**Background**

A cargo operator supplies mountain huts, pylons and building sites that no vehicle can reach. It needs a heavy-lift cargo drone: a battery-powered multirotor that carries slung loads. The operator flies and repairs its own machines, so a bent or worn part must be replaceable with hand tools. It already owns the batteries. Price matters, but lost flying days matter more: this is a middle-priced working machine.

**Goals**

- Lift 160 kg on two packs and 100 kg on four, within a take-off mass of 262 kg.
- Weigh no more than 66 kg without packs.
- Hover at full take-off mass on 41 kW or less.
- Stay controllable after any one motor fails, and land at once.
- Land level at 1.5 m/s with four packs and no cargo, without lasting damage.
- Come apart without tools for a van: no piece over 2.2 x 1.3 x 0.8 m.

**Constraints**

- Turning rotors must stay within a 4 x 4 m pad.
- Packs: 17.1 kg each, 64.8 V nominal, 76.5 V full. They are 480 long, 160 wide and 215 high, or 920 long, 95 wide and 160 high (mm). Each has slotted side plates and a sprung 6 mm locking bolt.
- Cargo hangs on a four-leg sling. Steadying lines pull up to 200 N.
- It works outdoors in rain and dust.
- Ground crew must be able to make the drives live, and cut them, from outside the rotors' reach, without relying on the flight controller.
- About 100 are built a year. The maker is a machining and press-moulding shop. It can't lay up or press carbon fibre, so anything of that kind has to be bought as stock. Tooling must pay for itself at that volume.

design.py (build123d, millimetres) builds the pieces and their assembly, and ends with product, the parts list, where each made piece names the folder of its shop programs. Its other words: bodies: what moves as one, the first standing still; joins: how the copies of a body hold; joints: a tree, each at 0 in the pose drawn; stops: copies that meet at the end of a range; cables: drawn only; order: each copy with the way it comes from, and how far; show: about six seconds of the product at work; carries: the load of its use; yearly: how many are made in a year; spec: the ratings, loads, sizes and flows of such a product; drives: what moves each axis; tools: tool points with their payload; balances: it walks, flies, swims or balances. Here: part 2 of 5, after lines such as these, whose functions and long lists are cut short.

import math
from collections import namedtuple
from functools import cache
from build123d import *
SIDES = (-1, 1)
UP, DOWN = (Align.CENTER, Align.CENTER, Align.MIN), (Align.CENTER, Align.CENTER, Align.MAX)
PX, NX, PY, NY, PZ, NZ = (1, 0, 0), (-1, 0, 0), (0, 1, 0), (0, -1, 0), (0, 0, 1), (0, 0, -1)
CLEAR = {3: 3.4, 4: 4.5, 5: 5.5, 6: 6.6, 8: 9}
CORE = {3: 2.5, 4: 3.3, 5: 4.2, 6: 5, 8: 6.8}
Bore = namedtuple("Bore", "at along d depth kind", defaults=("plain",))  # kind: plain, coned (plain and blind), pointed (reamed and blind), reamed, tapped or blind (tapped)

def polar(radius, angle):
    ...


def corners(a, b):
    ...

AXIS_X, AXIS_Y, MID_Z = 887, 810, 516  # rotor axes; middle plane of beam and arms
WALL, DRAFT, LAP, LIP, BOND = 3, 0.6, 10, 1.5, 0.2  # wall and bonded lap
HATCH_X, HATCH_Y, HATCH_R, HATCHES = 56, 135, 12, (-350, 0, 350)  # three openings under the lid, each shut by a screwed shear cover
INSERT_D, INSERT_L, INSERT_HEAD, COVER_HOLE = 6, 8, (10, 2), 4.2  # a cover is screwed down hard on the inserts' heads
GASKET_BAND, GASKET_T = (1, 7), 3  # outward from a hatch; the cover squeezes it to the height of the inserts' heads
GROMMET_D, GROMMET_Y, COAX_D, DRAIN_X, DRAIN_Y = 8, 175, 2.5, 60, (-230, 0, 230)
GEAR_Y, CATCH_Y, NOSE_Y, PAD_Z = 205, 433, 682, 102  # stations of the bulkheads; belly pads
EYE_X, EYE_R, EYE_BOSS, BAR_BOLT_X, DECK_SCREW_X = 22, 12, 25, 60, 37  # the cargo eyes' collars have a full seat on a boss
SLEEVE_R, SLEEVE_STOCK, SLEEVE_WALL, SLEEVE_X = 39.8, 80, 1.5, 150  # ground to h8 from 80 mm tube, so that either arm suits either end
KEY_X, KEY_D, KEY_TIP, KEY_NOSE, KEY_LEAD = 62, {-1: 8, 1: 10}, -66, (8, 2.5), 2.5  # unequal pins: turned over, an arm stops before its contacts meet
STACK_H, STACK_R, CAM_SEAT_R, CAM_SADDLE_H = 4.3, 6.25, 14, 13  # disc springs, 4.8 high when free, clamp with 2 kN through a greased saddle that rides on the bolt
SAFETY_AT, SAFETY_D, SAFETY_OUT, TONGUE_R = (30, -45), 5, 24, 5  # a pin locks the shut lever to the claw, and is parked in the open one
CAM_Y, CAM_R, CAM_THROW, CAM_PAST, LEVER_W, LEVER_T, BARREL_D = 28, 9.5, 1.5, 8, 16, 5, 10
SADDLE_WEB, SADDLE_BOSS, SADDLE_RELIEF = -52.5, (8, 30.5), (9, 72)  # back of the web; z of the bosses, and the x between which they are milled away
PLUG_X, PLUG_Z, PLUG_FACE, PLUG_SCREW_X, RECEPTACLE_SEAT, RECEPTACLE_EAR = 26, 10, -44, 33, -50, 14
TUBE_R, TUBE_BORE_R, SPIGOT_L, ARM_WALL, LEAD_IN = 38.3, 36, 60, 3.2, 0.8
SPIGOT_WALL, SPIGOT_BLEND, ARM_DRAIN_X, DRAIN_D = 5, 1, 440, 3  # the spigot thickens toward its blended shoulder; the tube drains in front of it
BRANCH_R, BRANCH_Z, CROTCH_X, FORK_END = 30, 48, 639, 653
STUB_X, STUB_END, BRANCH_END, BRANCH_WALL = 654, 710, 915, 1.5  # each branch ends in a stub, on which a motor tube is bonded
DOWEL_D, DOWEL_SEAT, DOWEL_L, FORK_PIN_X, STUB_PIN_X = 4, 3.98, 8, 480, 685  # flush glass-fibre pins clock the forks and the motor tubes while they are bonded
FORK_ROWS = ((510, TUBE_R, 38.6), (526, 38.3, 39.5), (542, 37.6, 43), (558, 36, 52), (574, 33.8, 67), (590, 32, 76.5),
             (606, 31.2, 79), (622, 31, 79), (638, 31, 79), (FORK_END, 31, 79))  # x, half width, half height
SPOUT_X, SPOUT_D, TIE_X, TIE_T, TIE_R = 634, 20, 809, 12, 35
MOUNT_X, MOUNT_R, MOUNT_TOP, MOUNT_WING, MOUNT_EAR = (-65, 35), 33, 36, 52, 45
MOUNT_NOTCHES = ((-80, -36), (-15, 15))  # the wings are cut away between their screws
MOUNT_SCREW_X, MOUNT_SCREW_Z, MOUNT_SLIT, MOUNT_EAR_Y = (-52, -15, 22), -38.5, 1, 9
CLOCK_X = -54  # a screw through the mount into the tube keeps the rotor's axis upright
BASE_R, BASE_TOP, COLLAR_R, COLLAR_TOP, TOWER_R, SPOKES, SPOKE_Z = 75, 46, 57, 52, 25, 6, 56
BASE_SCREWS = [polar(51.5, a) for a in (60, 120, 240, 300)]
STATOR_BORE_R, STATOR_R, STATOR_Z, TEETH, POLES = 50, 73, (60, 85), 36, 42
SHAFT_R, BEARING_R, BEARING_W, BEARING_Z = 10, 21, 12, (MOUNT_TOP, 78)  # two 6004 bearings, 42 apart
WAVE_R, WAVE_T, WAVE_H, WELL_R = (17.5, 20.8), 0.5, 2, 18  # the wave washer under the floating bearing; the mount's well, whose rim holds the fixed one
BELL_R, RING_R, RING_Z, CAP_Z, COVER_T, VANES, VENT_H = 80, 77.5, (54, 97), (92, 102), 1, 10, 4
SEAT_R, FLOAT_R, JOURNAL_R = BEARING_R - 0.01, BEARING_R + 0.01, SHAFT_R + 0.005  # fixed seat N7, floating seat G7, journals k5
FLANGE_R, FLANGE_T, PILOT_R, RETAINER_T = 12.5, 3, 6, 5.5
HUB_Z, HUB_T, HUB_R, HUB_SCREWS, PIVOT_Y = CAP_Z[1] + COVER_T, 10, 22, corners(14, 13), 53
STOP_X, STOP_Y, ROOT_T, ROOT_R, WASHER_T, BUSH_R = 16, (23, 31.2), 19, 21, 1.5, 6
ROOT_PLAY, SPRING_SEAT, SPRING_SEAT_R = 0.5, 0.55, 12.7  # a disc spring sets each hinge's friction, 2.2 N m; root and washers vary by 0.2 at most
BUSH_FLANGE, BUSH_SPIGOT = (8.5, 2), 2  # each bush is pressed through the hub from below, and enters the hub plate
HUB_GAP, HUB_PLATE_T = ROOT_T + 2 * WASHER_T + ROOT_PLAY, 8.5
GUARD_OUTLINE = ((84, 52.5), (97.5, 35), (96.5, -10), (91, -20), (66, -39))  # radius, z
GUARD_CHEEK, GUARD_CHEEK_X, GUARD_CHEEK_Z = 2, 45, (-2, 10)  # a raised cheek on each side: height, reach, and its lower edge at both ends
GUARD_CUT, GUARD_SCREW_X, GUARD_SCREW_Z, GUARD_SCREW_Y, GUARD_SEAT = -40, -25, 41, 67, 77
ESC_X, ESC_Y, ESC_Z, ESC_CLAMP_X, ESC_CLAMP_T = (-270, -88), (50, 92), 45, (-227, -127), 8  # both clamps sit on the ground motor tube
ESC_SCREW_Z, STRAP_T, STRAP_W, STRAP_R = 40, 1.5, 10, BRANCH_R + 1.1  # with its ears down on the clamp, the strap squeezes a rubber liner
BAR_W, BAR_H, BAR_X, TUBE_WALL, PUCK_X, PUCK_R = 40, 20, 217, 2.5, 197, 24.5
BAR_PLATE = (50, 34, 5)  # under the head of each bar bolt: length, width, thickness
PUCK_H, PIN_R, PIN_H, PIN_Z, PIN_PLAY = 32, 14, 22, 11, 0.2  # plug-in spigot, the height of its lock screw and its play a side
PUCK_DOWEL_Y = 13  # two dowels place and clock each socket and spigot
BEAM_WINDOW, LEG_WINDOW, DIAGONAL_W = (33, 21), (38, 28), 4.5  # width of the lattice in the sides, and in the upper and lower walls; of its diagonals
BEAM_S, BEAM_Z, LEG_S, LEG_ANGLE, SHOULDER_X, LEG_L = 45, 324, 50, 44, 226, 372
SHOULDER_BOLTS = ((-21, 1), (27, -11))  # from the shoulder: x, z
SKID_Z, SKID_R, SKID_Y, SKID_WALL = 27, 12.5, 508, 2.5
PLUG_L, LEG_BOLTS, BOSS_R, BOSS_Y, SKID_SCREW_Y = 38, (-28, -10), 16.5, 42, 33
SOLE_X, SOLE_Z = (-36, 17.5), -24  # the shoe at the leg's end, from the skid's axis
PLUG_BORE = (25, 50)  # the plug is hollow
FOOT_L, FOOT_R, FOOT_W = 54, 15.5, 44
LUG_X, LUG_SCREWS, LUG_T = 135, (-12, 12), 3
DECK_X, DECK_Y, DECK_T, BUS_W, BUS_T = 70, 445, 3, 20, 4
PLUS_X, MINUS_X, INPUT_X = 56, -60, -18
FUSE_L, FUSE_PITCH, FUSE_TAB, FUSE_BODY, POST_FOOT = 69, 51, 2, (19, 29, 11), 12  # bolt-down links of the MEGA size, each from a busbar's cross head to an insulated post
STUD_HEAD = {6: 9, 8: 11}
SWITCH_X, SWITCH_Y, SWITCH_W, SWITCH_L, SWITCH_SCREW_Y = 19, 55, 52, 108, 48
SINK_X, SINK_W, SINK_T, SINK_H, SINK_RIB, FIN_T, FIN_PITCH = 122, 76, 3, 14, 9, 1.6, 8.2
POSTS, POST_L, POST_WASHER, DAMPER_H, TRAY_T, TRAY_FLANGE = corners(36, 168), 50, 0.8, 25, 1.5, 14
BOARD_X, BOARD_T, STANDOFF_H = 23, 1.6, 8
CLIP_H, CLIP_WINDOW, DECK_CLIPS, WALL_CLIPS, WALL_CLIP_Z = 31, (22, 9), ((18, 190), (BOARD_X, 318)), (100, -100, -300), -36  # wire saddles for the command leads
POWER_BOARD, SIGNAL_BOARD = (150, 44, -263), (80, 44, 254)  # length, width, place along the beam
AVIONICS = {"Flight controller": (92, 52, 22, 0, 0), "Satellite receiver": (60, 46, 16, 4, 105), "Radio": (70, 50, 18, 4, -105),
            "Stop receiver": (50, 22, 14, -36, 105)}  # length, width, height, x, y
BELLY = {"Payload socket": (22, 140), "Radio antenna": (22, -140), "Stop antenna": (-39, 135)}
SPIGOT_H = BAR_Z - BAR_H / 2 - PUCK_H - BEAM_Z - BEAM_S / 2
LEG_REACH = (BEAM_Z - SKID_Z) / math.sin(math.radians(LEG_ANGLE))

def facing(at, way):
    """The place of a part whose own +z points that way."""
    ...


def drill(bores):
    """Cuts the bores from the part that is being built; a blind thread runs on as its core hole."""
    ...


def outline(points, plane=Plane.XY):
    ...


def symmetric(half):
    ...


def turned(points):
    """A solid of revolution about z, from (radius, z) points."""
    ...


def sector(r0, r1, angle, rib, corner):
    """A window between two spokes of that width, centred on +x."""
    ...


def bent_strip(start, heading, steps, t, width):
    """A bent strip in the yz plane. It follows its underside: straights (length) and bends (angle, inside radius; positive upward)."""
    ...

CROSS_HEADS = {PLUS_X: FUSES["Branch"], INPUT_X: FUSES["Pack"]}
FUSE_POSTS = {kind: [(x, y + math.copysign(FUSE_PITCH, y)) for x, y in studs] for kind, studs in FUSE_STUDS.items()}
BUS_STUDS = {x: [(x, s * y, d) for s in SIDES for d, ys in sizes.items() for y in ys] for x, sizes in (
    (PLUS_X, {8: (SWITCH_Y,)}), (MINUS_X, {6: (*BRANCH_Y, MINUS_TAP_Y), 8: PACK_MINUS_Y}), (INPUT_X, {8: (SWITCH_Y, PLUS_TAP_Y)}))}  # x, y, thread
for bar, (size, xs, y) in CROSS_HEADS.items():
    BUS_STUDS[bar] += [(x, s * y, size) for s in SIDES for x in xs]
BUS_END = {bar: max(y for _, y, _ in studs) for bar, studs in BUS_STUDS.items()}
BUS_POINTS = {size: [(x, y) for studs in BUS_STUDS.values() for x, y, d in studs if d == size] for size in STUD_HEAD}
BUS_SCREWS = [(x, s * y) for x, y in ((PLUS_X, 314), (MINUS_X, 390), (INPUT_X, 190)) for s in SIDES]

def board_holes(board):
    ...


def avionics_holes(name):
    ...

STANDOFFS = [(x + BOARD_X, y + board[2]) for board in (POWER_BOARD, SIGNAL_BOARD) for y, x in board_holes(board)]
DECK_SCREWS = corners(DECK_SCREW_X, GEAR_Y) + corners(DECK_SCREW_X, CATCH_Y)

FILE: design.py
def make_deck():
    """The heads of the busbars' studs lie in its holes, and so place the bars; square holes keep the fuses' posts from turning."""
    with BuildPart() as deck:
        with BuildSketch():
            RectangleRounded(2 * DECK_X, 2 * DECK_Y, 8)
            for points, d in ((DECK_SCREWS + POSTS + BUS_SCREWS, CLEAR[4]), (STANDOFFS, CLEAR[3]), *[(BUS_POINTS[size], head + 0.4) for size, head in STUD_HEAD.items()]):
                with Locations(*points):
                    Circle(d / 2, mode=Mode.SUBTRACT)
            with Locations((SWITCH_X, 0)):
                RectangleRounded(SWITCH_W + 2, 2 * SWITCH_Y + SWITCH_L + 2, 4, mode=Mode.SUBTRACT)
            with Locations(*[(SWITCH_X, s * BELLY["Payload socket"][1]) for s in SIDES]):
                RectangleRounded(44, 34, 8, mode=Mode.SUBTRACT)
            with Locations(BELLY["Stop antenna"]):
                Circle(6, mode=Mode.SUBTRACT)
            with Locations(*FUSE_POSTS["Branch"], *FUSE_POSTS["Pack"]):
                RectangleRounded(POST_FOOT + 0.3, POST_FOOT + 0.3, 1, mode=Mode.SUBTRACT)
        extrude(amount=DECK_T)
    return deck.part


def stud_holes(x):
    return [*[Bore((at - x, y, BUS_T), NZ, d, BUS_T) for at, y, d in BUS_STUDS[x]], *[Bore((0, y, BUS_T), NZ, 4, BUS_T, "tapped") for at, y in BUS_SCREWS if at == x]]


def busbar(x):
    """Insulated with epoxy powder, except for a tinned pad round each stud."""
    with BuildPart() as bar:
        with BuildSketch():
            RectangleRounded(BUS_W, 2 * BUS_END[x] + BUS_W, 4)
            if x in CROSS_HEADS:
                _, xs, y = CROSS_HEADS[x]
                with Locations(*[((xs[0] + xs[-1]) / 2 - x, s * y) for s in SIDES]):
                    RectangleRounded(xs[-1] - xs[0] + BUS_W, BUS_W, 4)
        extrude(amount=BUS_T)
        drill(stud_holes(x))
    return bar.part


def make_plus_busbar():
    return busbar(PLUS_X)


def make_minus_busbar():
    return busbar(MINUS_X)


def make_input_busbar():
    return busbar(INPUT_X)


AVIONICS_SCREWS = [(x + AVIONICS[name][3], y + AVIONICS[name][4]) for name in AVIONICS for x, y in avionics_holes(name)]


TRAY_W, TRAY_L = 2 * POSTS[-1][0] + 32, 2 * POSTS[-1][1] + 22
TRAY_HOLES = [*[(x, y, CLEAR[4]) for x, y in POSTS], *[(x, y, CLEAR[3]) for x, y in AVIONICS_SCREWS]]


def make_avionics_tray():
    """The blades pass at 35 to 73 Hz. With its units it weighs 0.47 kg, and floats on its isolators at 10 Hz; its flanges lift its own bending to 130 Hz."""
    with BuildPart() as tray:
        with BuildSketch(Plane.XZ):
            for inset, mode in ((0, Mode.ADD), (TRAY_T, Mode.SUBTRACT)):
                with Locations((0, TRAY_T - inset)):
                    RectangleRounded(TRAY_W - 2 * inset, 80, 2 * TRAY_T - inset, align=(Align.CENTER, Align.MAX), mode=mode)
            Rectangle(2 * TRAY_W, 2 * (TRAY_FLANGE - TRAY_T), mode=Mode.INTERSECT)
        extrude(amount=TRAY_L / 2, both=True)
        drill([Bore((x, y, TRAY_T), NZ, d, TRAY_T) for x, y, d in TRAY_HOLES])
    return tray.part


SINK_HOLES = [Bore((s * SWITCH_Y + t * SWITCH_SCREW_Y, 0, 0), NZ, 4, 8, "blind") for s in SIDES for t in SIDES]


def sink_section():
    with BuildSketch() as section:
        Rectangle(SINK_W, SINK_T, align=(Align.CENTER, Align.MAX))
        Rectangle(SINK_RIB, SINK_H, align=(Align.CENTER, Align.MAX))
        with Locations(*[(s * ((SINK_W - FIN_T) / 2 - k * FIN_PITCH), 0) for s in SIDES for k in range(4)]):
            Rectangle(FIN_T, SINK_H, align=(Align.CENTER, Align.MAX))
        fillet(section.vertices().group_by(Axis.Y)[0], 0.6)
    return section.sketch


def make_heat_sink():
    """Bonded over the belly's window; in the rotors' wash it sheds the switches' 60 W at 20 K."""
    with BuildPart() as sink:
        with BuildSketch(Plane.YZ):
            add(sink_section())
        extrude(amount=SINK_X, both=True)
        drill(SINK_HOLES)
    return sink.part


def bare_board(board):
    with BuildPart() as card:
        with BuildSketch():
            Rectangle(*board[:2])
            with Locations(*board_holes(board)):
                Circle(1.6, mode=Mode.SUBTRACT)
        extrude(amount=BOARD_T)
    return card.part


def make_power_board():
    return bare_board(POWER_BOARD)


def make_signal_board():
    return bare_board(SIGNAL_BOARD)


# ---------------------------------------------------------------- landing gear

def box_tube(width, height, x0, x1):
    with BuildPart() as tube:
        with BuildSketch(Plane.YZ.offset(x0)):
            Rectangle(width, height)
            Rectangle(width - 2 * TUBE_WALL, height - 2 * TUBE_WALL, mode=Mode.SUBTRACT)
        extrude(amount=x1 - x0)
    return tube.part


def lattice(x0, x1, height, count):
    """A row of triangular windows that leaves parallel-sided diagonals between two unnotched chords."""
    step = (x1 - x0) / (count + 1)
    lean = math.atan2(height, step) + math.asin(DIAGONAL_W / math.hypot(step, height))
    half = height / math.tan(lean)
    with BuildSketch() as row:
        for k in range(count):
            x, tip = x0 + (k + 1) * step, (-1) ** k * height / 2
            Polygon((x - half, -tip), (x + half, -tip), (x, tip), align=None)
        fillet(row.vertices(), 3.2)
    return row.sketch


GEAR_BAR_HOLES = [Bore((s * x, 0, t * BAR_H / 2), (0, 0, -t), d, TUBE_WALL + 1) for s in SIDES
                  for x, t, d in ((BAR_BOLT_X, 1, CLEAR[8]), (BAR_BOLT_X, -1, 16), (PUCK_X, 1, 18), (PUCK_X, -1, CLEAR[8]))]
GEAR_BAR_HOLES += [Bore((x, y, -BAR_H / 2), PZ, DOWEL_D + 0.1, TUBE_WALL + 1) for x, y in corners(PUCK_X, PUCK_DOWEL_Y)]


def make_gear_bar():
    """The packs stand on its ends, and the gear frame plugs in under them."""
    with BuildPart() as bar:
        add(box_tube(BAR_W, BAR_H, -BAR_X, BAR_X))
        drill(GEAR_BAR_HOLES)
    return bar.part


def make_bar_plate():
    """Hardened; it takes a bolt's pull to the bar's side walls. 10 kN stress it to 350 MPa."""
    with BuildPart() as plate:
        with BuildSketch():
            Rectangle(*BAR_PLATE[:2])
            Circle(CLEAR[8] / 2, mode=Mode.SUBTRACT)
        extrude(amount=BAR_PLATE[2])
    return plate.part


LEG_SOCKET_OUTLINE = [(PIN_R + 0.6, 0), (PUCK_R - 1, 0), (PUCK_R, 1), (PUCK_R, PUCK_H - 1), (PUCK_R - 1, PUCK_H), (4, PUCK_H), (4, PIN_H + 0.5), (PIN_R, PIN_H + 0.5), (PIN_R, 0.6)]
LEG_SOCKET_HOLES = [Bore((PUCK_R, 0, PIN_Z), NX, 8.2, PUCK_R - PIN_R + 1), Bore((-PUCK_R, 0, PIN_Z), PX, 8, PUCK_R - PIN_R + 1, "tapped")]
PUCK_DOWEL_DEPTH = DOWEL_L - TUBE_WALL
SOCKET_DOWEL_HOLES = [Bore((0, s * PUCK_DOWEL_Y, PUCK_H), NZ, DOWEL_SEAT, PUCK_DOWEL_DEPTH, "pointed") for s in SIDES]
SPIGOT_DOWEL_HOLES = [Bore((0, s * PUCK_DOWEL_Y, 0), PZ, DOWEL_SEAT, PUCK_DOWEL_DEPTH, "pointed") for s in SIDES]
LEG_SPIGOT_OUTLINE = [(0, 0), (PUCK_R - 3, 0), (PUCK_R - 2, 1), (PUCK_R - 2, SPIGOT_H - 1), (PUCK_R - 3, SPIGOT_H), (PIN_R - PIN_PLAY, SPIGOT_H),
                      (PIN_R - PIN_PLAY, SPIGOT_H + PIN_H - 3), (PIN_R - 2, SPIGOT_H + PIN_H), (0, SPIGOT_H + PIN_H)]
LEG_SPIGOT_HOLES = [Bore((PIN_R, 0, SPIGOT_H + PIN_Z), NX, 8.4, 2 * PIN_R), Bore((0, 0, 0), PZ, 8, 15.5, "blind")]


def make_leg_socket():
    with BuildPart() as socket:
        add(turned(LEG_SOCKET_OUTLINE))
        drill(LEG_SOCKET_HOLES + SOCKET_DOWEL_HOLES)
    return socket.part


def make_leg_spigot():
    with BuildPart() as spigot:
        add(turned(LEG_SPIGOT_OUTLINE))
        drill(LEG_SPIGOT_HOLES + SPIGOT_DOWEL_HOLES)
    return spigot.part


BEAM_X = SHOULDER_X + (LEG_S / 2 - TUBE_WALL - 0.3) / math.sin(math.radians(LEG_ANGLE))  # where the mitre crosses the beam's axis
BEAM_SKIM_X, BEAM_SKIM = 160, 0.15  # the ends are skimmed to enter the legs
GEAR_BEAM_HOLES = [*[Bore((s * (SHOULDER_X + x), t * BEAM_S / 2, z), (0, -t, 0), 8.2, TUBE_WALL + 1) for x, z in SHOULDER_BOLTS for s in SIDES for t in SIDES],
                   *[Bore((s * PUCK_X, 0, t * BEAM_S / 2), (0, 0, -t), d, TUBE_WALL + 1) for t, d in ((1, CLEAR[8]), (-1, 16)) for s in SIDES],
                   *[Bore((x, y, BEAM_S / 2), NZ, DOWEL_D + 0.1, TUBE_WALL + 1) for x, y in corners(PUCK_X, PUCK_DOWEL_Y)],
                   *[Bore((LUG_X, y, -BEAM_S / 2), PZ, 6, TUBE_WALL + 1) for y in LUG_SCREWS]]


def make_gear_beam():
    run = BEAM_S / 2 / math.tan(math.radians(LEG_ANGLE))
    with BuildPart() as beam:
        add(box_tube(BEAM_S, BEAM_S, -BEAM_X - run, BEAM_X + run))
        extrude(outline(symmetric([(BEAM_X + run, -BEAM_S / 2), (BEAM_X - run, BEAM_S / 2)]), Plane.XZ), BEAM_S, both=True, mode=Mode.INTERSECT)
        with BuildSketch(Plane.XZ):
            add(lattice(-196, 196, BEAM_WINDOW[0], 11))
        extrude(amount=BEAM_S, both=True, mode=Mode.SUBTRACT)
        for reach, count, way in ((180, 11, 1), (124, 7, -1)):
            extrude(lattice(-reach, reach, BEAM_WINDOW[1], count), BEAM_S, dir=(0, 0, way), mode=Mode.SUBTRACT)
        with Locations(*corners(BEAM_SKIM_X + 100, BEAM_S / 2)):
            Box(200, 2 * BEAM_SKIM, 2 * BEAM_S, mode=Mode.SUBTRACT)
        drill(GEAR_BEAM_HOLES)
    return beam.part


SPACER_D, SPACER_WALL, SPACER_L = 14, 2.5, BEAM_S - 2 * TUBE_WALL - 0.2


def make_shoulder_spacer():  # keeps a shoulder bolt from crushing the tubes
    with BuildPart() as spacer:
        Cylinder(SPACER_D / 2, SPACER_L)
        Cylinder(SPACER_D / 2 - SPACER_WALL, SPACER_L, mode=Mode.SUBTRACT)
    return spacer.part


LEG_AT = Pos(SHOULDER_X, 0, BEAM_Z) * Rot(0, LEG_ANGLE, 0)  # the leg's x runs down to the skid
LEG_TOP = -(BEAM_S / 2 - 0.5) / math.sin(math.radians(LEG_ANGLE))  # where its level top cut crosses the axis
LEG_NOTCH = 12  # the inner wall starts here, under the beam
LEG_HOLES = [Bore((x, t * LEG_S / 2, z), (0, -t, 0), d, TUBE_WALL + 1) for t in SIDES
             for x, z, d in [*[(*tuple(Vector(p).rotate(Axis.Z, LEG_ANGLE))[:2], 8.2) for p in SHOULDER_BOLTS], *[(LEG_L + x, 0, CLEAR[6]) for x in LEG_BOLTS]]]


def leg_notch():
    with BuildSketch() as notch:
        with Locations((LEG_NOTCH, 0)):
            RectangleRounded(76, LEG_S - 2 * TUBE_WALL, 3.5, align=(Align.MAX, Align.CENTER))
    return notch.sketch


def make_leg():
    run = LEG_S / 2 / math.tan(math.radians(LEG_ANGLE))
    with BuildPart() as leg:
        add(box_tube(LEG_S, LEG_S, LEG_TOP - run, LEG_L))
        side = [(LEG_TOP - run, -LEG_S / 2), (LEG_L, -LEG_S / 2), (LEG_L, LEG_S / 2), (LEG_TOP + run, LEG_S / 2)]
        extrude(outline(side, Plane.XZ), LEG_S, both=True, mode=Mode.INTERSECT)
        with BuildSketch(Plane.XZ):
            add(lattice(22, LEG_L - 36, LEG_WINDOW[0], 9))
        extrude(amount=LEG_S, both=True, mode=Mode.SUBTRACT)
        with BuildSketch():  # these diagonals carry the drag of a drifting landing
            add(lattice(22, LEG_L - 36, LEG_WINDOW[1], 7))
        extrude(amount=LEG_S, both=True, mode=Mode.SUBTRACT)
        extrude(leg_notch(), -LEG_S, mode=Mode.SUBTRACT)
        drill(LEG_HOLES)
    return leg.part


SKID_OFFSET, SKID_PLUG, SKID_PAD = LEG_REACH - LEG_L, LEG_S - 2 * TUBE_WALL - 0.3, BOSS_R - 1
SKID_CLAMP_HOLES = [*[Bore((x - SKID_OFFSET, 0, SKID_PLUG / 2), NZ, CLEAR[6], SKID_PLUG) for x in LEG_BOLTS],
                    Bore((0, 0, BOSS_Y), NZ, 2 * SKID_R + 0.2, 2 * BOSS_Y, "reamed")]  # 25 mm tube
SKID_PLUG_BORE = Bore((-SKID_OFFSET - PLUG_L, 0, 0), PX, *PLUG_BORE, "coned")
SKID_SCREW_HOLES = [Bore((0, SKID_PAD, s * SKID_SCREW_Y), NY, CLEAR[5], 2 * SKID_PAD) for s in SIDES]


def make_skid_clamp():
    """A shoe that plugs the leg's end; its x runs down the leg, and its z along the skid."""
    half = SKID_PLUG / 2
    heel, toe, waist = [Vector(p).rotate(Axis.Z, LEG_ANGLE) for p in ((SOLE_X[0], SOLE_Z), (SOLE_X[1], SOLE_Z), (SOLE_X[0] - 6, 0))]
    instep = toe + Vector(polar((half - toe.Y) / math.cos(math.radians(LEG_ANGLE)), 90 + LEG_ANGLE))
    with BuildPart() as clamp:
        with BuildSketch() as side:
            with BuildLine():
                Polyline(heel, toe, instep, (-SKID_OFFSET - PLUG_L, half), (-SKID_OFFSET - PLUG_L, -half), (-SKID_OFFSET, -half))
                ThreePointArc((-SKID_OFFSET, -half), waist, heel)
            make_face()
            chamfer(side.vertices().group_by(Axis.X)[0], 1.5)
            for corner, radius in ((heel, 3), (toe, 3), (instep, 20)):
                fillet(side.vertices().sort_by_distance(corner)[0], radius)
        extrude(amount=half, both=True)
        with BuildSketch():
            Circle(BOSS_R)
            Rectangle(2 * BOSS_R, 2 * SKID_PAD, mode=Mode.INTERSECT)
        extrude(amount=BOSS_Y, both=True)
        drill([*SKID_CLAMP_HOLES, *SKID_SCREW_HOLES, SKID_PLUG_BORE])
    return clamp.part


SKID_HOLES = [Bore((0, SKID_R, s * GEAR_Y + t * SKID_SCREW_Y), NY, CLEAR[5], 2 * SKID_R) for s in SIDES for t in SIDES]


def make_skid():
    with BuildPart() as skid:
        Cylinder(SKID_R, 2 * SKID_Y)
        Cylinder(SKID_R - SKID_WALL, 2 * SKID_Y, mode=Mode.SUBTRACT)
        drill(SKID_HOLES)
    return skid.part


FOOT_END = 4


def make_foot():
    """A cap on the skid's end, which lies at the origin, over a rocker-shaped pad."""
    middle = FOOT_END - FOOT_L / 2
    with BuildPart() as foot:
        with BuildSketch(Plane.YZ):
            with BuildLine():
                ThreePointArc((middle - 32, 6 - SKID_Z), (middle, -SKID_Z), (middle + 32, 6 - SKID_Z))
                Polyline((middle + 32, 6 - SKID_Z), (middle + 31, 9 - SKID_Z), (middle - 31, 9 - SKID_Z), (middle - 32, 6 - SKID_Z))
            make_face()
        extrude(amount=FOOT_W / 2, both=True)
        with Locations((0, middle, -FOOT_R)):
            Box(16, FOOT_L - 8, 8)
        with Locations(facing((0, FOOT_END, 0), NY)):
            add(turned([(0, 0), (FOOT_R - 2, 0), (FOOT_R, 2), (FOOT_R, FOOT_L), (0, FOOT_L)]))
        with Locations(facing((0, 0, 0), NY)):
            Cylinder(SKID_R, FOOT_L, align=UP, mode=Mode.SUBTRACT)
    return foot.part


LUG_W, LUG_START, LUG_STEPS, LUG_EYE = 18, -20, [82, (40, 5), 15], 42
LUG_HOLES = [*[Bore((0, y, LUG_T), NZ, CLEAR[4], LUG_T) for y in LUG_SCREWS], Bore((0, LUG_EYE, LUG_T), NZ, 9, LUG_T)]


def make_tie_lug():
    """A payload's lead or steadying line is tied to it; the cargo hangs on the eye bolts."""
    with BuildPart() as lug:
        add(bent_strip((LUG_START, 0), 0, LUG_STEPS, LUG_T, LUG_W))
        drill(LUG_HOLES)
    return lug.part


# ---------------------------------------------------------------- arms

SLEEVE_BORE_R = SLEEVE_STOCK / 2 - SLEEVE_WALL
SLEEVE_KEY_HOLES = [Bore((s * KEY_X, -SLEEVE_R, 0), PY, d, 2 * SLEEVE_R, "reamed") for s, d in KEY_D.items()]
SLEEVE_HOLES = [*[Bore((s * PLUG_SCREW_X, -SLEEVE_R, 0), PY, 6, SLEEVE_WALL + 1) for s in SIDES],
                *[Bore((x, *polar(SLEEVE_R, 38)), (0, *polar(-1, 38)), 4, SLEEVE_WALL + 1) for x in (-28, 0, 28)]]  # the adhesive is injected here
WITNESS_X = 47


def sleeve_window():
    with BuildSketch() as window:
        RectangleRounded(2 * PLUG_X + 1, 2 * PLUG_Z + 1, 3.5)
    return window.sketch


def sleeve_slots():
    """They show that the adhesive has spread."""
    with BuildSketch() as slots:
        with Locations(*[(s * WITNESS_X, 0) for s in SIDES]):
            SlotOverall(15, 3.4, rotation=90)
    return slots.sketch


def make_arm_sleeve():
    with BuildPart() as sleeve:
        with BuildSketch(Plane.YZ):
            Circle(SLEEVE_R)
            Circle(SLEEVE_BORE_R, mode=Mode.SUBTRACT)
        extrude(amount=SLEEVE_X, both=True)
        extrude(Plane.XZ * sleeve_window(), SLEEVE_R, mode=Mode.SUBTRACT)
        extrude(Plane.XZ * sleeve_slots(), -SLEEVE_R, mode=Mode.SUBTRACT)
        drill(SLEEVE_KEY_HOLES + SLEEVE_HOLES)
    return sleeve.part


def key_outline(side):
    """From the tapered nose to the end that lies flush with the sleeve; it is bonded through both walls."""
    r, (nose, taper), length = KEY_D[side] / 2 - 0.02, KEY_NOSE, SLEEVE_R - 0.3 - KEY_TIP
    return [(0, 0), (r - taper, 0), (r, nose), (r, length - 0.3), (r - 0.3, length), (0, length)]


def make_key_pin():
    return turned(key_outline(-1))


def make_thick_key_pin():
    return turned(key_outline(1))


def fork_section(x, half_y, half_z):
    with BuildSketch(Plane.YZ.offset(x)) as section:
        SlotOverall(2 * half_z, 2 * half_y, rotation=90)
    return section.sketch


def crotch_section(plane, inset):
    """The slot between the branches, seen along it: it hugs a branch and flares out past the fork's flat side."""
    r = FORK_ROWS[-1][1] - inset - 0.3
    a, b = polar(r, 75)
    with BuildSketch(plane) as section:
        with BuildLine():
            ThreePointArc((BRANCH_Z - a, -b), (BRANCH_Z - r, 0), (BRANCH_Z - a, b))
            Polyline((BRANCH_Z - a, b), (BRANCH_Z + 4, b + 4), (BRANCH_Z + 4, 45), (0, 45), (0, -45), (BRANCH_Z + 4, -45), (BRANCH_Z + 4, -b - 4), (BRANCH_Z - a, -b))
        make_face()
    return section.sketch


FORK_X = FORK_ROWS[0][0]
SPIGOT_X, SPIGOT_R, STUB_R = FORK_X - SPIGOT_L, TUBE_BORE_R - BOND, BRANCH_R - BRANCH_WALL - BOND
SPIGOT_BORE = [(SPIGOT_R - ARM_WALL, SPIGOT_X), (SPIGOT_R - SPIGOT_WALL, FORK_X - 20), (SPIGOT_R - SPIGOT_WALL, FORK_X + 1), (SPIGOT_R - ARM_WALL, FORK_X + 10)]
STUB_BORE = (STUB_R - ARM_WALL, CROTCH_X + 7)  # radius, start
BRANCHES = [facing((0, 0, s * BRANCH_Z), PX) for s in SIDES]


def fork_rows(inset):
    """The rows of the outside, or of the room, whose wall is measured square to the flare."""
    if not inset:
        return FORK_ROWS
    flare = [(c[2] - a[2]) / (c[0] - a[0]) for a, c in zip(FORK_ROWS, FORK_ROWS[2:])]
    middle = [(x, y - inset, z - inset * math.hypot(1, rise)) for (x, y, z), rise in zip(FORK_ROWS[1:], flare)]
    return [(FORK_X + 2, SPIGOT_R - inset + 0.2, SPIGOT_R - inset + 0.5), *middle, tuple(v - inset for v in FORK_ROWS[-1])]


@cache
def fork_body(inset):
    """The flare and the roots of both branches; with an inset, the room inside."""
    with BuildPart() as slot:
        revolve(crotch_section(Plane((CROTCH_X, 0, 0), x_dir=PZ, z_dir=NX), inset), Axis((CROTCH_X, 0, 0), PY))
        for s in SIDES:
            extrude(crotch_section(Plane((CROTCH_X, 0, 0), x_dir=(0, 0, s), z_dir=PX), inset), 40, dir=PX)
    with BuildPart() as body:
        loft([fork_section(*row) for row in fork_rows(inset)])
        add(slot.part, mode=Mode.SUBTRACT)
        with Locations(*BRANCHES):
            add(turned([(0, CROTCH_X + 5), (BRANCH_R - inset, CROTCH_X + 5), (BRANCH_R - inset, STUB_X - 2 * inset), (0, STUB_X - 2 * inset)]))
    return body.part


def fork_with(inset, spigot, stub):
    """The body with a spigot and two stubs of these outlines."""
    with BuildPart() as form:
        add(fork_body(inset))
        with Locations(Rot(0, 90, 0)):
            add(turned([(0, spigot[0][1]), *spigot, (0, spigot[-1][1])]))
        with Locations(*BRANCHES):
            add(turned([(0, stub[0][1]), *stub, (0, stub[-1][1])]))
    return form.part


def fork_room(past):
    return fork_with(ARM_WALL, [(SPIGOT_BORE[0][0], SPIGOT_X - past), *SPIGOT_BORE], [STUB_BORE, (STUB_BORE[0], STUB_END + past)])


def fork_holes(side):
    """Each controller's cables leave its branch on one side; the pins' holes are drilled in the same jig."""
    return [*[Bore((SPOUT_X, s * FORK_ROWS[-1][1], -s * side * BRANCH_Z), (0, -s, 0), SPOUT_D, 8) for s in SIDES],
            *[Bore((STUB_PIN_X, s * STUB_R, s * BRANCH_Z), (0, -s, 0), DOWEL_D + 0.1, ARM_WALL + 1) for s in SIDES],
            Bore((FORK_PIN_X, 0, -SPIGOT_R), PZ, DOWEL_D + 0.1, SPIGOT_WALL + 1)]


def fork(side):
    """Its machined spigot and stubs are primed, and leave a bond line of 0.2 to the tubes' glass ply; full thrust stresses the spigot to 32 MPa."""
    with BuildPart() as part:
        add(fork_with(0, [(SPIGOT_R - LEAD_IN, SPIGOT_X), (SPIGOT_R, SPIGOT_X + LEAD_IN), (SPIGOT_R, FORK_X + 1)],
                      [(STUB_R, STUB_X - 1), (STUB_R, STUB_END - LEAD_IN), (STUB_R - LEAD_IN, STUB_END)]))
        fillet([e for e in part.edges().filter_by(GeomType.CIRCLE) if abs(e.radius - SPIGOT_R) < 0.01 and abs(e.center().X - FORK_X) < 0.01], SPIGOT_BLEND)
        add(fork_room(1), mode=Mode.SUBTRACT)
        drill(fork_holes(side))
    return part.part


def make_right_fork():
    return fork(1)


def make_left_fork():
    return fork(-1)


def make_fork_tie():
    with BuildPart() as tie:
        with BuildSketch() as side:
            Rectangle(2 * BRANCH_Z, 34)
            with Locations((-BRANCH_Z, 0), (BRANCH_Z, 0)):
                Circle(TIE_R)
            fillet([v for v in side.vertices() if abs(v.X) < BRANCH_Z and abs(v.Y) > 1], 8)
            with Locations((-BRANCH_Z, 0), (BRANCH_Z, 0)):
                Circle(BRANCH_R + 0.1, mode=Mode.SUBTRACT)  # 60 mm motor tube
            Circle(8, mode=Mode.SUBTRACT)
        extrude(amount=TIE_T)
    return tie.part


# ---------------------------------------------------------------- drives

MOUNT_WING_T = 6


def mount_section():
    """A collar for 60 mm motor tube under a flat deck."""
    with BuildSketch() as section:
        Circle(MOUNT_R)
        with Locations((0, MOUNT_TOP)):
            Rectangle(2 * MOUNT_WING, MOUNT_WING_T, align=(Align.CENTER, Align.MAX))
        Polygon(*symmetric([polar(MOUNT_R - 1, 35), (MOUNT_R + 2, MOUNT_TOP - MOUNT_WING_T)]), align=None)
        Rectangle(2 * MOUNT_EAR_Y, MOUNT_EAR, align=(Align.CENTER, Align.MAX))
        Circle(BRANCH_R + 0.03, mode=Mode.SUBTRACT)
    return section.sketch

MOUNT_HOLES = [*[Bore((x, y, MOUNT_TOP), NZ, CLEAR[6], MOUNT_WING_T + 0.5) for x, y in BASE_SCREWS],
               *[Bore((x, MOUNT_EAR_Y, MOUNT_SCREW_Z), NY, CLEAR[5], MOUNT_EAR_Y - MOUNT_SLIT) for x in MOUNT_SCREW_X],
               *[Bore((x, -MOUNT_EAR_Y, MOUNT_SCREW_Z), PY, 5, MOUNT_EAR_Y - MOUNT_SLIT, "tapped") for x in MOUNT_SCREW_X],
               Bore((CLOCK_X, MOUNT_R, 0), NY, 4, MOUNT_R - BRANCH_R + 0.5, "tapped")]


def mount_notches():
    with BuildSketch() as notches:
        for x0, x1 in MOUNT_NOTCHES:
            with Locations(*[((x0 + x1) / 2, s * (MOUNT_R + 18)) for s in SIDES]):
                RectangleRounded(x1 - x0, 30, 6.5)
    return notches.sketch


def make_motor_mount():
    with BuildPart() as mount:
        with BuildSketch(Plane.YZ.offset(MOUNT_X[0])):
            add(mount_section())
        extrude(amount=MOUNT_X[1] - MOUNT_X[0])
        Box(4 * MOUNT_X[1] - MOUNT_X[0], 2 * MOUNT_SLIT, MOUNT_EAR, align=DOWN, mode=Mode.SUBTRACT)
        Cylinder(WELL_R, MOUNT_TOP, align=UP, mode=Mode.SUBTRACT)
        extrude(mount_notches(), MOUNT_TOP, mode=Mode.SUBTRACT)
        drill(MOUNT_HOLES)
    return mount.part


TOWER_TOP, SHOULDER_R = BEARING_Z[1] + BEARING_W, BEARING_R - 3
BASE_OUTSIDE = [(TOWER_R, TOWER_TOP), (TOWER_R, STATOR_Z[1]), (STATOR_BORE_R - 1, STATOR_Z[1]), (STATOR_BORE_R - 0.03, STATOR_Z[1] - 1), (STATOR_BORE_R - 0.03, STATOR_Z[0]),
                (STATOR_BORE_R + 2, STATOR_Z[0]), (STATOR_BORE_R + 2, COLLAR_TOP), (COLLAR_R, COLLAR_TOP), (COLLAR_R, BASE_TOP), (BASE_R, BASE_TOP), (BASE_R, MOUNT_TOP)]
BASE_LOWER_SEAT = [(BEARING_R + 0.5, MOUNT_TOP), (SEAT_R, MOUNT_TOP + 0.5), (SEAT_R, BEARING_Z[0] + BEARING_W), (SHOULDER_R, BEARING_Z[0] + BEARING_W)]
BASE_UPPER_SEAT = [(SHOULDER_R, BEARING_Z[1] - WAVE_H), (FLOAT_R, BEARING_Z[1] - WAVE_H), (FLOAT_R, TOWER_TOP - 0.5), (BEARING_R + 0.5, TOWER_TOP)]
BASE_HOLES = [Bore((x, y, MOUNT_TOP), PZ, 6, 12, "blind") for x, y in BASE_SCREWS]
GUARD_SCREW_HOLES = [Bore((GUARD_SCREW_X, s * GUARD_SCREW_Y, GUARD_SCREW_Z), (0, -s, 0), 4, 11, "blind") for s in SIDES]
LEAD_R, LEAD_SPAN, SLOT_W, GROMMET_T = 65, 14, 13, 1.5  # the phase leads rise through the flange here


def flange_slot(span, width):
    with BuildSketch() as slot:
        SlotArc(Edge.make_three_point_arc(*[polar(LEAD_R, k * span / 2) for k in (-1, 0, 1)]), width)
    return slot.sketch


def sleeve_flats():
    """Notches in the flange's rim, on whose floors the guard's sleeves stand."""
    with BuildSketch() as flats:
        with Locations(*[(GUARD_SCREW_X - 4.5, s * (GUARD_SCREW_Y + 9)) for s in SIDES]):
            RectangleRounded(26, 18, 4.2)
    return flats.sketch


def spoke_relief():
    with BuildSketch() as relief:
        Circle(STATOR_BORE_R - 3)
        Circle(TOWER_R + 0.2, mode=Mode.SUBTRACT)
    return relief.sketch


def make_motor_base():
    with BuildPart() as base:
        add(turned(BASE_OUTSIDE + BASE_LOWER_SEAT + BASE_UPPER_SEAT))
        with BuildSketch():
            with PolarLocations(0, SPOKES, 180 / SPOKES):
                add(sector(TOWER_R + 0.2, STATOR_BORE_R - 3, 360 / SPOKES, 4, 6.5))
            for angle, span in ((30, 42), (90, LEAD_SPAN), (150, 42)):
                with PolarLocations(0, 2, angle):
                    add(flange_slot(span, SLOT_W))
            add(sleeve_flats())
        extrude(amount=TOWER_TOP, mode=Mode.SUBTRACT)
        extrude(spoke_relief(), SPOKE_Z, mode=Mode.SUBTRACT)
        drill(BASE_HOLES + GUARD_SCREW_HOLES)
    return base.part


def make_lead_grommet():
    with BuildPart() as grommet:
        extrude(flange_slot(LEAD_SPAN, SLOT_W + 2), GROMMET_T, dir=PZ)
        extrude(flange_slot(LEAD_SPAN, SLOT_W), BASE_TOP - MOUNT_TOP, dir=NZ)
        extrude(flange_slot(LEAD_SPAN, SLOT_W - 2 * GROMMET_T), BASE_TOP, both=True, mode=Mode.SUBTRACT)
    return grommet.part


SHAFT_END = BEARING_Z[0] + 0.4
SHAFT_OUTLINE = [(0, SHAFT_END), (SHAFT_R - 0.6, SHAFT_END), (JOURNAL_R, SHAFT_END + 1), (JOURNAL_R, CAP_Z[1] - FLANGE_T), (FLANGE_R, CAP_Z[1] - FLANGE_T), (FLANGE_R, CAP_Z[1] - 0.2),
                 (PILOT_R - 0.03, CAP_Z[1] - 0.2), (PILOT_R - 0.03, HUB_Z + 4.5), (PILOT_R - 0.6, HUB_Z + 5), (0, HUB_Z + 5)]
SHAFT_HOLES = [Bore((0, 0, SHAFT_END), PZ, 8, 19, "blind")]
SPACER_OUTLINE = [(SHAFT_R + 0.05, 0), (FLANGE_R, 0), (FLANGE_R, BEARING_Z[1] - BEARING_Z[0] - BEARING_W), (SHAFT_R + 0.05, BEARING_Z[1] - BEARING_Z[0] - BEARING_W)]
SUNK_R, SUNK_H = 8.96, 4.96  # head of an M8 ISO 10642 screw
RETAINER_OUTLINE = [(SUNK_R, 0), (FLANGE_R - 0.5, 0), (FLANGE_R, 0.5), (FLANGE_R, RETAINER_T), (4.25, RETAINER_T), (4.25, SUNK_R - 4.25)]
BUSH_L = HUB_GAP + SPRING_SEAT + BUSH_SPIGOT  # above the hub; the pivot bolt is tightened in the bush, and not on the blade
BUSH_FOOT = BUSH_FLANGE[1] + 0.2 - HUB_T
BUSH_OUTLINE = [(CORE[8] / 2, BUSH_FOOT - BUSH_FLANGE[1]), (BUSH_FLANGE[0], BUSH_FOOT - BUSH_FLANGE[1]), (BUSH_FLANGE[0], BUSH_FOOT), (BUSH_R + 0.015, BUSH_FOOT), (BUSH_R + 0.015, -0.5),
                (BUSH_R - 0.03, -0.5), (BUSH_R - 0.03, BUSH_L - 0.3), (BUSH_R - 0.3, BUSH_L), (CORE[8] / 2, BUSH_L)]
BUSH_HOLES = [Bore((0, 0, BUSH_L), NZ, 8, 17, "tapped")]


def make_rotor_shaft():
    with BuildPart() as shaft:
        add(turned(SHAFT_OUTLINE))
        drill(SHAFT_HOLES)
    return shaft.part


def make_bearing_spacer():
    return turned(SPACER_OUTLINE)


def make_shaft_retainer():
    return turned(RETAINER_OUTLINE)


def make_blade_bush():
    """It carries the blade's 6.4 kN in the bores of hub and plate; the bolt takes no shear."""
    with BuildPart() as bush:
        add(turned(BUSH_OUTLINE))
        drill(BUSH_HOLES)
    return bush.part


SHIELD_GAP = 0.6  # the cap shields the upper bearing from grit
CAP_UNDER = [(FLANGE_R + 0.5, TOWER_TOP), (FLANGE_R + 0.5, TOWER_TOP + SHIELD_GAP), (TOWER_R, TOWER_TOP + SHIELD_GAP), (TOWER_R, CAP_Z[0]),
             (RING_R - 0.5, CAP_Z[0]), (RING_R - 0.03, CAP_Z[0] + 0.5), (RING_R - 0.03, RING_Z[1]), (BELL_R, RING_Z[1]), (BELL_R, CAP_Z[1])]
CAP_BORE = [(FLANGE_R + 0.2, CAP_Z[1]), (FLANGE_R + 0.2, CAP_Z[1] - FLANGE_T), (SHAFT_R + 0.3, CAP_Z[1] - FLANGE_T), (SHAFT_R - 0.02, CAP_Z[1] - FLANGE_T - 0.5), (SHAFT_R - 0.02, TOWER_TOP)]
CAP_HOLES = [Bore((x, y, CAP_Z[1]), NZ, 6, CAP_Z[1] - TOWER_TOP - SHIELD_GAP, "tapped") for x, y in HUB_SCREWS]
VENT_W = 30


def make_rotor_cap():
    """Its spokes are the vanes of a fan that draws air through the stator and throws it out of the rim's slots."""
    with BuildPart() as cap:
        add(turned(CAP_UNDER + CAP_BORE))
        with BuildSketch():
            with PolarLocations(0, VANES):
                add(sector(28, RING_R - 3, 360 / VANES, 4.5, 4.2))
        extrude(amount=CAP_Z[1], mode=Mode.SUBTRACT)
        with BuildSketch(Plane.XY.offset(CAP_Z[1] - VENT_H)):
            with PolarLocations(RING_R, VANES):
                Rectangle(16, VENT_W)
        extrude(amount=VENT_H, mode=Mode.SUBTRACT)
        drill(CAP_HOLES)
    return cap.part


def make_cap_cover():
    with BuildPart() as cover:
        with BuildSketch():
            Circle(BELL_R)
            Circle(PILOT_R + 0.25, mode=Mode.SUBTRACT)
            with Locations(*HUB_SCREWS):
                Circle(CLEAR[6] / 2, mode=Mode.SUBTRACT)
        extrude(amount=COVER_T)
    return cover.part


HUB_HOLES = [*[Bore((x, y, HUB_T), NZ, CLEAR[6], HUB_T) for x, y in HUB_SCREWS], *[Bore((0, s * PIVOT_Y, HUB_T), NZ, 2 * BUSH_R, HUB_T, "reamed") for s in SIDES],
             Bore((0, 0, HUB_T), NZ, 2 * PILOT_R, HUB_T, "reamed")]
HUB_PLATE_STEPS = ((4, ROOT_R, 11), (7, 16, 8))  # height, radius at the ends, half width of the waist
HUB_PLATE_HOLES = [Bore((0, s * PIVOT_Y, HUB_PLATE_T), NZ, 8.2, HUB_PLATE_T) for s in SIDES]


def make_hub():
    with BuildPart() as hub:
        with BuildSketch():
            SlotCenterToCenter(2 * PIVOT_Y, 2 * HUB_R, rotation=90)
        extrude(amount=HUB_T)
        with BuildSketch():  # two walls stop the folding blades
            with Locations(*[(0, s * sum(STOP_Y) / 2) for s in SIDES]):
                Rectangle(2 * STOP_X, STOP_Y[1] - STOP_Y[0])
        extrude(amount=HUB_T + HUB_GAP - 0.2)
        with Locations(*[(0, s * PIVOT_Y) for s in SIDES]):
            Cylinder(BUSH_FLANGE[0] + 0.5, HUB_T + BUSH_FOOT, align=UP, mode=Mode.SUBTRACT)
        drill(HUB_HOLES)
    return hub.part


def spring_seats():
    with BuildSketch() as seats:
        with Locations((0, -PIVOT_Y), (0, PIVOT_Y)):
            Circle(SPRING_SEAT_R)
    return seats.sketch


def make_hub_plate():
    with BuildPart() as plate:
        for height, r, waist in HUB_PLATE_STEPS:
            with BuildSketch() as step:
                Rectangle(2 * waist, 2 * PIVOT_Y)
                with Locations((0, -PIVOT_Y + 4), (0, PIVOT_Y - 4)):
                    SlotCenterToCenter(8, 2 * r, rotation=90)
                fillet([v for v in step.vertices() if abs(abs(v.X) - waist) < 0.01], 8)
            extrude(amount=height)
        with BuildSketch():
            with Locations((0, -PIVOT_Y), (0, PIVOT_Y)):
                Circle(9)
        extrude(amount=HUB_PLATE_T)
        with BuildSketch(Plane.XY.offset(HUB_PLATE_STEPS[0][0])):
            SlotOverall(2 * PIVOT_Y - 34, 9, rotation=90)
        extrude(amount=HUB_PLATE_T, mode=Mode.SUBTRACT)
        extrude(spring_seats(), SPRING_SEAT, mode=Mode.SUBTRACT)
        with Locations(*[(0, s * PIVOT_Y) for s in SIDES]):
            Cylinder(BUSH_R + 0.02, SPRING_SEAT + BUSH_SPIGOT, align=UP, mode=Mode.SUBTRACT)
        drill(HUB_PLATE_HOLES)
    return plate.part


GUARD_INSIDE = [(48, GUARD_OUTLINE[-1][1]), (72, -4), (73.5, MOUNT_TOP - 2), (BASE_R, MOUNT_TOP), (BASE_R + 0.1, BASE_TOP), (BASE_R + 1, GUARD_OUTLINE[0][1])]


def guard_pin(side):
    """The sunk screw hole, which a slide forms."""
    with BuildPart() as pin:
        with Locations(facing((GUARD_SCREW_X, 0, GUARD_SCREW_Z), (0, side, 0))):
            add(turned([(0, GUARD_SCREW_Y - 2), (4, GUARD_SCREW_Y - 2), (4.15, GUARD_SEAT), (6.2, GUARD_SEAT), (6.9, 135), (0, 135)]))
    return pin.part


def guard_cheeks():
    widest, parting = GUARD_OUTLINE[1]
    low, high = GUARD_CHEEK_Z
    with BuildPart() as cheeks:
        add(turned([(widest - 8, low - 1), (widest + GUARD_CHEEK - 1, low - 1), (widest + GUARD_CHEEK, parting), (widest - 8, parting + 6)]))
        side = [(GUARD_CUT - 5, low), (GUARD_CHEEK_X - 15, high), (GUARD_CHEEK_X, parting), (GUARD_CHEEK_X - 5, parting + 7), (GUARD_CUT - 5, parting + 7)]
        extrude(outline(side, Plane.XZ), 120, both=True, mode=Mode.INTERSECT)
    return cheeks.part


@cache
def guard_blank(hollow=True):
    top, parting, bottom = GUARD_OUTLINE[0][1], GUARD_OUTLINE[1][1], GUARD_OUTLINE[-1][1]
    with BuildPart() as guard:
        with BuildSketch(Plane.XZ) as section:
            Polygon(*GUARD_OUTLINE, *(GUARD_INSIDE if hollow else [(0, bottom), (0, top)]), align=None)
            fillet([v for v in section.vertices() if v.X > GUARD_OUTLINE[0][0] + 1 and abs(v.Y - parting) > 1], 8)
        revolve(axis=Axis.Z)
        add(guard_cheeks())
        ends = [(GUARD_CUT + 4, top + 1), (GUARD_CUT, parting), (GUARD_CUT + 3, -10), (GUARD_CUT + 18, bottom - 1), (-120, bottom - 1), (-120, top + 1)]
        extrude(outline(ends, Plane.XZ), 120, both=True, mode=Mode.SUBTRACT)
    return guard.part


def make_motor_guard():
    """Moulded bead foam, open toward the arm."""
    with BuildPart() as guard:
        add(guard_blank())
        add([guard_pin(s) for s in SIDES], mode=Mode.SUBTRACT)
    return guard.part


GUARD_SLEEVE_L = GUARD_SEAT - GUARD_SCREW_Y + 1
GUARD_SLEEVE_OUTLINE = [(2.15, 0), (3.6, 0), (3.9, 0.3), (3.9, GUARD_SLEEVE_L - 1), (6, GUARD_SLEEVE_L - 1), (6, GUARD_SLEEVE_L), (2.15, GUARD_SLEEVE_L)]


def make_guard_sleeve():  # the screw is tightened on it, and not on the foam
    return turned(GUARD_SLEEVE_OUTLINE)


ESC_CLAMP_HOLES = [Bore((ESC_Y[0], s * ESC_SCREW_Z, 0), NX, CLEAR[4], ESC_Y[0]) for s in SIDES]


def make_controller_clamp():
    """Sits on 60 mm arm tube; its x points to the controller."""
    with BuildPart() as clamp:
        with BuildSketch() as side:
            RectangleRounded(ESC_Y[0], 2 * ESC_SCREW_Z + 9, 1.5, align=(Align.MIN, Align.CENTER))
            Circle(BRANCH_R, mode=Mode.SUBTRACT)
            with Locations(((BRANCH_R + ESC_Y[0]) / 2, 0)):
                SlotOverall(62, 10, rotation=90, mode=Mode.SUBTRACT)
        extrude(amount=ESC_CLAMP_T / 2, both=True)
        drill(ESC_CLAMP_HOLES)
    return clamp.part


STRAP_BEND = math.degrees(math.acos(2 * STRAP_T / (STRAP_R + 2 * STRAP_T)))
STRAP_END = ESC_SCREW_Z + 5
STRAP_EAR = STRAP_END - (STRAP_R + 2 * STRAP_T) * math.sin(math.radians(STRAP_BEND))
STRAP_STEPS = [STRAP_EAR, (STRAP_BEND, STRAP_T), (-2 * STRAP_BEND, STRAP_R), (STRAP_BEND, STRAP_T), STRAP_EAR]


def make_controller_strap():
    with BuildPart() as strap:
        add(bent_strip((-STRAP_END, 0), 0, STRAP_STEPS, STRAP_T, STRAP_W))
        drill([Bore((0, s * ESC_SCREW_Z, STRAP_T), NZ, CLEAR[4], STRAP_T) for s in SIDES])
    return strap.part


# ---------------------------------------------------------------- bought parts

def make_cap_screw(d, length):  # ISO 4762
    head, key = {4: (7, 3), 5: (8.5, 4), 6: (10, 5), 8: (13, 6)}[d]
    with BuildPart() as screw:
        add(turned([(0, -length), (d / 2 - 0.5, -length), (d / 2, 0.5 - length), (d / 2, 0), (head / 2, 0), (head / 2, 0.9 * d), (head / 2 - 0.1 * d, d), (0, d)]))
        with BuildSketch(Plane.XY.offset(d)):
            RegularPolygon(key / 2, 6, major_radius=False)
        extrude(amount=-0.55 * d, mode=Mode.SUBTRACT)
    return screw.part


def make_button_screw(d, length):  # ISO 7380
    head, key = {3: (5.7, 2), 4: (7.6, 2.5), 6: (10.5, 4), 8: (14, 5)}[d]
    with BuildPart() as screw:
        add(turned([(0, -length), (d / 2 - 0.4, -length), (d / 2, 0.4 - length), (d / 2, 0), (head / 2, 0), (head / 2, 0.08 * d), (0.43 * head, 0.28 * d), (0.26 * head, 0.55 * d), (0, 0.55 * d)]))
        with BuildSketch(Plane.XY.offset(0.55 * d)):
            RegularPolygon(key / 2, 6, major_radius=False)
        extrude(amount=-0.33 * d, mode=Mode.SUBTRACT)
    return screw.part


def make_nut(d, flats, height, collar=0):  # with a collar: ISO 10511
    with BuildPart() as nut:
        with BuildSketch():
            RegularPolygon(flats / 2, 6, major_radius=False)
        extrude(amount=height)
        Cylinder(0.46 * flats, height + collar, align=UP)
        Cylinder(d / 2, height + collar, align=UP, mode=Mode.SUBTRACT)
    return nut.part


def make_sunk_screw(length):  # ISO 10642 M8, from the top of its head
    with BuildPart() as screw:
        add(turned([(0, -length), (3.4, -length), (4, 0.6 - length), (4, -SUNK_H), (SUNK_R, 0), (0, 0)]))
        with BuildSketch():
            RegularPolygon(2.5, 6, major_radius=False)
        extrude(amount=-3.8, mode=Mode.SUBTRACT)
    return screw.part


def make_dowel(d, length):  # ISO 8734, m6
    r = d / 2 + 0.005
    return turned([(0, 0), (0.42 * d, 0), (r, 0.1 * d), (r, length - 0.1 * d), (0.42 * d, length), (0, length)])


def make_safety_pin():  # drawn with its two balls drawn in
    r, tip = SAFETY_D / 2 - 0.02, -LEVER_W - 5
    return turned([(0, tip), (r - 0.8, tip), (r, tip + 1.2), (r, 0), (4, 0), (4, 5), (5.5, 6), (5.5, 8), (2.5, 8), (2.5, 10), (0, 10)])


DISC_T, DISC_CONE, NEST = 0.7, 0.3, 3


def make_clamp_spring():  # DIN 2093 A 12.5; two nests stand back to back, and are drawn free, 0.25 into plate and saddle
    return turned([(STACK_R, 0), (STACK_R, DISC_T), (3.1, DISC_T + DISC_CONE), (3.1, DISC_CONE)])


def make_wave_washer():  # drawn 0.2 into its seat and into the bearing
    wave = (WAVE_H - WAVE_T) / 2 + 0.2
    rims = [Edge.make_spline([(*polar(r, a), (WAVE_H - WAVE_T) / 2 + polar(wave, 3 * a)[0]) for a in range(0, 360, 10)], periodic=True) for r in WAVE_R]
    with BuildPart() as washer:
        extrude(Face.make_surface_from_curves(*rims), amount=WAVE_T, dir=PZ)
    return washer.part


def make_blade_washer():
    return turned([(BUSH_R + 0.15, 0), (ROOT_R - 1, 0), (ROOT_R - 1, WASHER_T), (BUSH_R + 0.15, WASHER_T)])


def make_arm_tube():
    """Its supplier chamfers it and cuts the window, the drains and the holes, all on the neutral line or near its ends. Full thrust stresses it to 105 MPa."""
    with BuildPart() as tube:
        with BuildSketch(Plane.YZ):
            Circle(TUBE_R)
            Circle(TUBE_BORE_R, mode=Mode.SUBTRACT)
        extrude(amount=FORK_X, both=True)
        chamfer([e for e in tube.edges().filter_by(GeomType.CIRCLE) if e.radius < TUBE_R - 1], SPIGOT_BLEND)
        with BuildSketch(Plane.XZ):
            RectangleRounded(2 * PLUG_SCREW_X + 14, 2 * PLUG_Z + 2, 8)
        extrude(amount=SLEEVE_R, mode=Mode.SUBTRACT)
        drill([*[b._replace(d=b.d + 0.1) for b in SLEEVE_KEY_HOLES],
               *[Bore((s * x, 0, -TUBE_R), PZ, d, 4) for x, d in ((FORK_PIN_X, DOWEL_D + 0.1), (ARM_DRAIN_X, DRAIN_D)) for s in SIDES]])
    return tube.part


MOTOR_TUBE_X = (STUB_X - AXIS_X, BRANCH_END - AXIS_X)
MOTOR_TUBE_HOLES = [Bore((CLOCK_X, BRANCH_R, 0), NY, 4.2, BRANCH_WALL + 1), Bore((STUB_PIN_X - AXIS_X, BRANCH_R, 0), NY, DOWEL_D + 0.1, BRANCH_WALL + 1)]


def make_motor_tube():
    with BuildPart() as tube:
        with BuildSketch(Plane.YZ.offset(MOTOR_TUBE_X[0])):
            Circle(BRANCH_R)
            Circle(BRANCH_R - BRANCH_WALL, mode=Mode.SUBTRACT)
        extrude(amount=BRANCH_END - STUB_X)
        drill(MOTOR_TUBE_HOLES)
    return tube.part


def make_tube_cap():
    """A ribbed plug; the notch at +x lies lowest and drains the tube."""
    r = BRANCH_R - BRANCH_WALL
    with BuildPart() as cap:
        add(turned([(0, 0), (r - 1, 0), (r - 1, -8), (r - 0.4, -8), (r + 0.02, -7), (r + 0.02, 0), (BRANCH_R - 0.2, 0), (BRANCH_R - 0.2, 1), (0, 1)]))
        with Locations((BRANCH_R, 0)):
            Box(2 * DRAIN_D + 2, DRAIN_D, 20, mode=Mode.SUBTRACT)
    return cap.part


def make_glass_pin():
    return turned([(0, 0), (DOWEL_D / 2, 0), (DOWEL_D / 2, DOWEL_L - 0.4), (DOWEL_D / 2 - 0.4, DOWEL_L), (0, DOWEL_L)])


def make_hatch_gasket():  # drawn free
    with BuildPart() as gasket:
        with BuildSketch():
            for margin, mode in zip(GASKET_BAND[::-1], (Mode.ADD, Mode.SUBTRACT)):
                RectangleRounded(2 * (HATCH_X + margin), 2 * (HATCH_Y + margin), HATCH_R + margin, mode=mode)
        extrude(amount=GASKET_T)
    return gasket.part


def make_cover_insert():
    r, (head, high) = INSERT_D / 2, INSERT_HEAD
    return turned([(0, -INSERT_L), (r - 0.4, -INSERT_L), (r, 0.4 - INSERT_L), (r, 0), (head / 2, 0), (head / 2, high), (2, high), (2, 1 - INSERT_L), (0, 1 - INSERT_L)])


def make_antenna_grommet(wall):
    r, lip, bore = GROMMET_D / 2, GROMMET_D / 2 + 1.5, COAX_D / 2
    return turned([(bore, -wall - 1.5), (r, -wall - 1.5), (lip - 0.5, -wall), (r, -wall), (r, 0), (lip, 0), (lip, 1), (bore + 1, 2.5), (bore, 2.5)])


def make_key_cap():  # shuts the back of a key pin's hole
    depth = SADDLE_WEB - KEY_TIP + 1.5
    return turned([(5.5, 0), (7.5, 0), (7.5, 1), (6.5, 1), (6.5, depth + 1), (0, depth + 1), (0, depth), (5.5, depth)])


def make_lead_clip():
    """The leads run through it along y."""
    wide, high = CLIP_WINDOW
    with BuildPart() as clip:
        Box(19, 19, 2, align=UP)
        with BuildSketch(Plane.XZ):
            Rectangle(6, CLIP_H, align=(Align.CENTER, Align.MIN))
            with Locations((0, CLIP_H)):
                RectangleRounded(wide + 3, high + 3, 3.5)
                RectangleRounded(wide, high, 2, mode=Mode.SUBTRACT)
        extrude(amount=2, both=True)
    return clip.part


RIVET_NUT_HEAD = 0.5


def make_rivet_nut():  # M4 with reduced head, as set in its 6 mm hole
    return turned([(2, -10), (2.6, -10), (3, -9.6), (3, 0), (3.45, 0), (3.45, RIVET_NUT_HEAD), (2.35, RIVET_NUT_HEAD), (2.35, -5.5), (2, -5.5)])


STUD_L, NUT_FLATS = 18, {6: 10, 8: 13}


def make_busbar_stud(d):  # the knurl under its head stands 0.04 proud, as pressed in
    r, head = d / 2, STUD_HEAD[d] / 2
    return turned([(0, -2), (head, -2), (head, 0), (r + 0.04, 0), (r + 0.04, BUS_T - 0.5), (r, BUS_T), (r, STUD_L - 0.6), (r - 0.6, STUD_L), (0, STUD_L)])


def make_fuse(d):
    """Its first bolt lies at the origin, and its second along y."""
    wide, long, high = FUSE_BODY
    with BuildPart() as fuse:
        with BuildSketch():
            with Locations((0, FUSE_PITCH / 2)):
                RectangleRounded(wide - 2, FUSE_L, 2)
            with Locations((0, 0), (0, FUSE_PITCH)):
                Circle(CLEAR[d] / 2, mode=Mode.SUBTRACT)
        extrude(amount=FUSE_TAB)
        with Locations((0, FUSE_PITCH / 2, 0.5 - BUS_T)):
            Box(wide, long, high, align=UP)
    return fuse.part


def make_fuse_post(d):
    """A stud in an insulating base, as high as a busbar."""
    with BuildPart() as post:
        for size, height in ((BUS_W, BUS_T), (POST_FOOT, -DECK_T - 2)):
            with BuildSketch():
                RectangleRounded(size, size, 1.5)
            extrude(amount=height)
        add(turned([(0, 0), (d / 2, 0), (d / 2, STUD_L + FUSE_TAB - 0.6), (d / 2 - 0.6, STUD_L + FUSE_TAB), (0, STUD_L + FUSE_TAB)]))
    return post.part


def make_busbar_nut(d):  # on its captive conical washer, which is pressed flat
    with BuildPart() as nut:
        add(turned([(d / 2 + 0.2, 0), (d + 0.5, 0), (d + 0.5, d / 4), (d / 2 + 0.2, d / 4)]))
        with Locations((0, 0, d / 4)):
            add(make_nut(d, NUT_FLATS[d], 0.85 * d))
    return nut.part


def make_terminal_cap():  # it grips the stud's tip, and its skirt stands round the nut
    top = STUD_L - BUS_T - TAB_T
    return turned([(8.6, 0), (9.6, 0), (9.6, top + 0.5), (8.6, top + 1.5), (0, top + 1.5), (0, top + 0.2), (3.9, top + 0.2), (3.9, top - 2), (8.6, top - 2)])


def make_blade_spring():  # DIN 2093 C 25, pressed from its free height of 1.6 to 1.05: 560 N
    inner, outer, t, height = 6.1, 12.5, 0.7, SPRING_SEAT + ROOT_PLAY
    return turned([(outer, 0), (outer, t), (inner, height), (inner, height - t)])
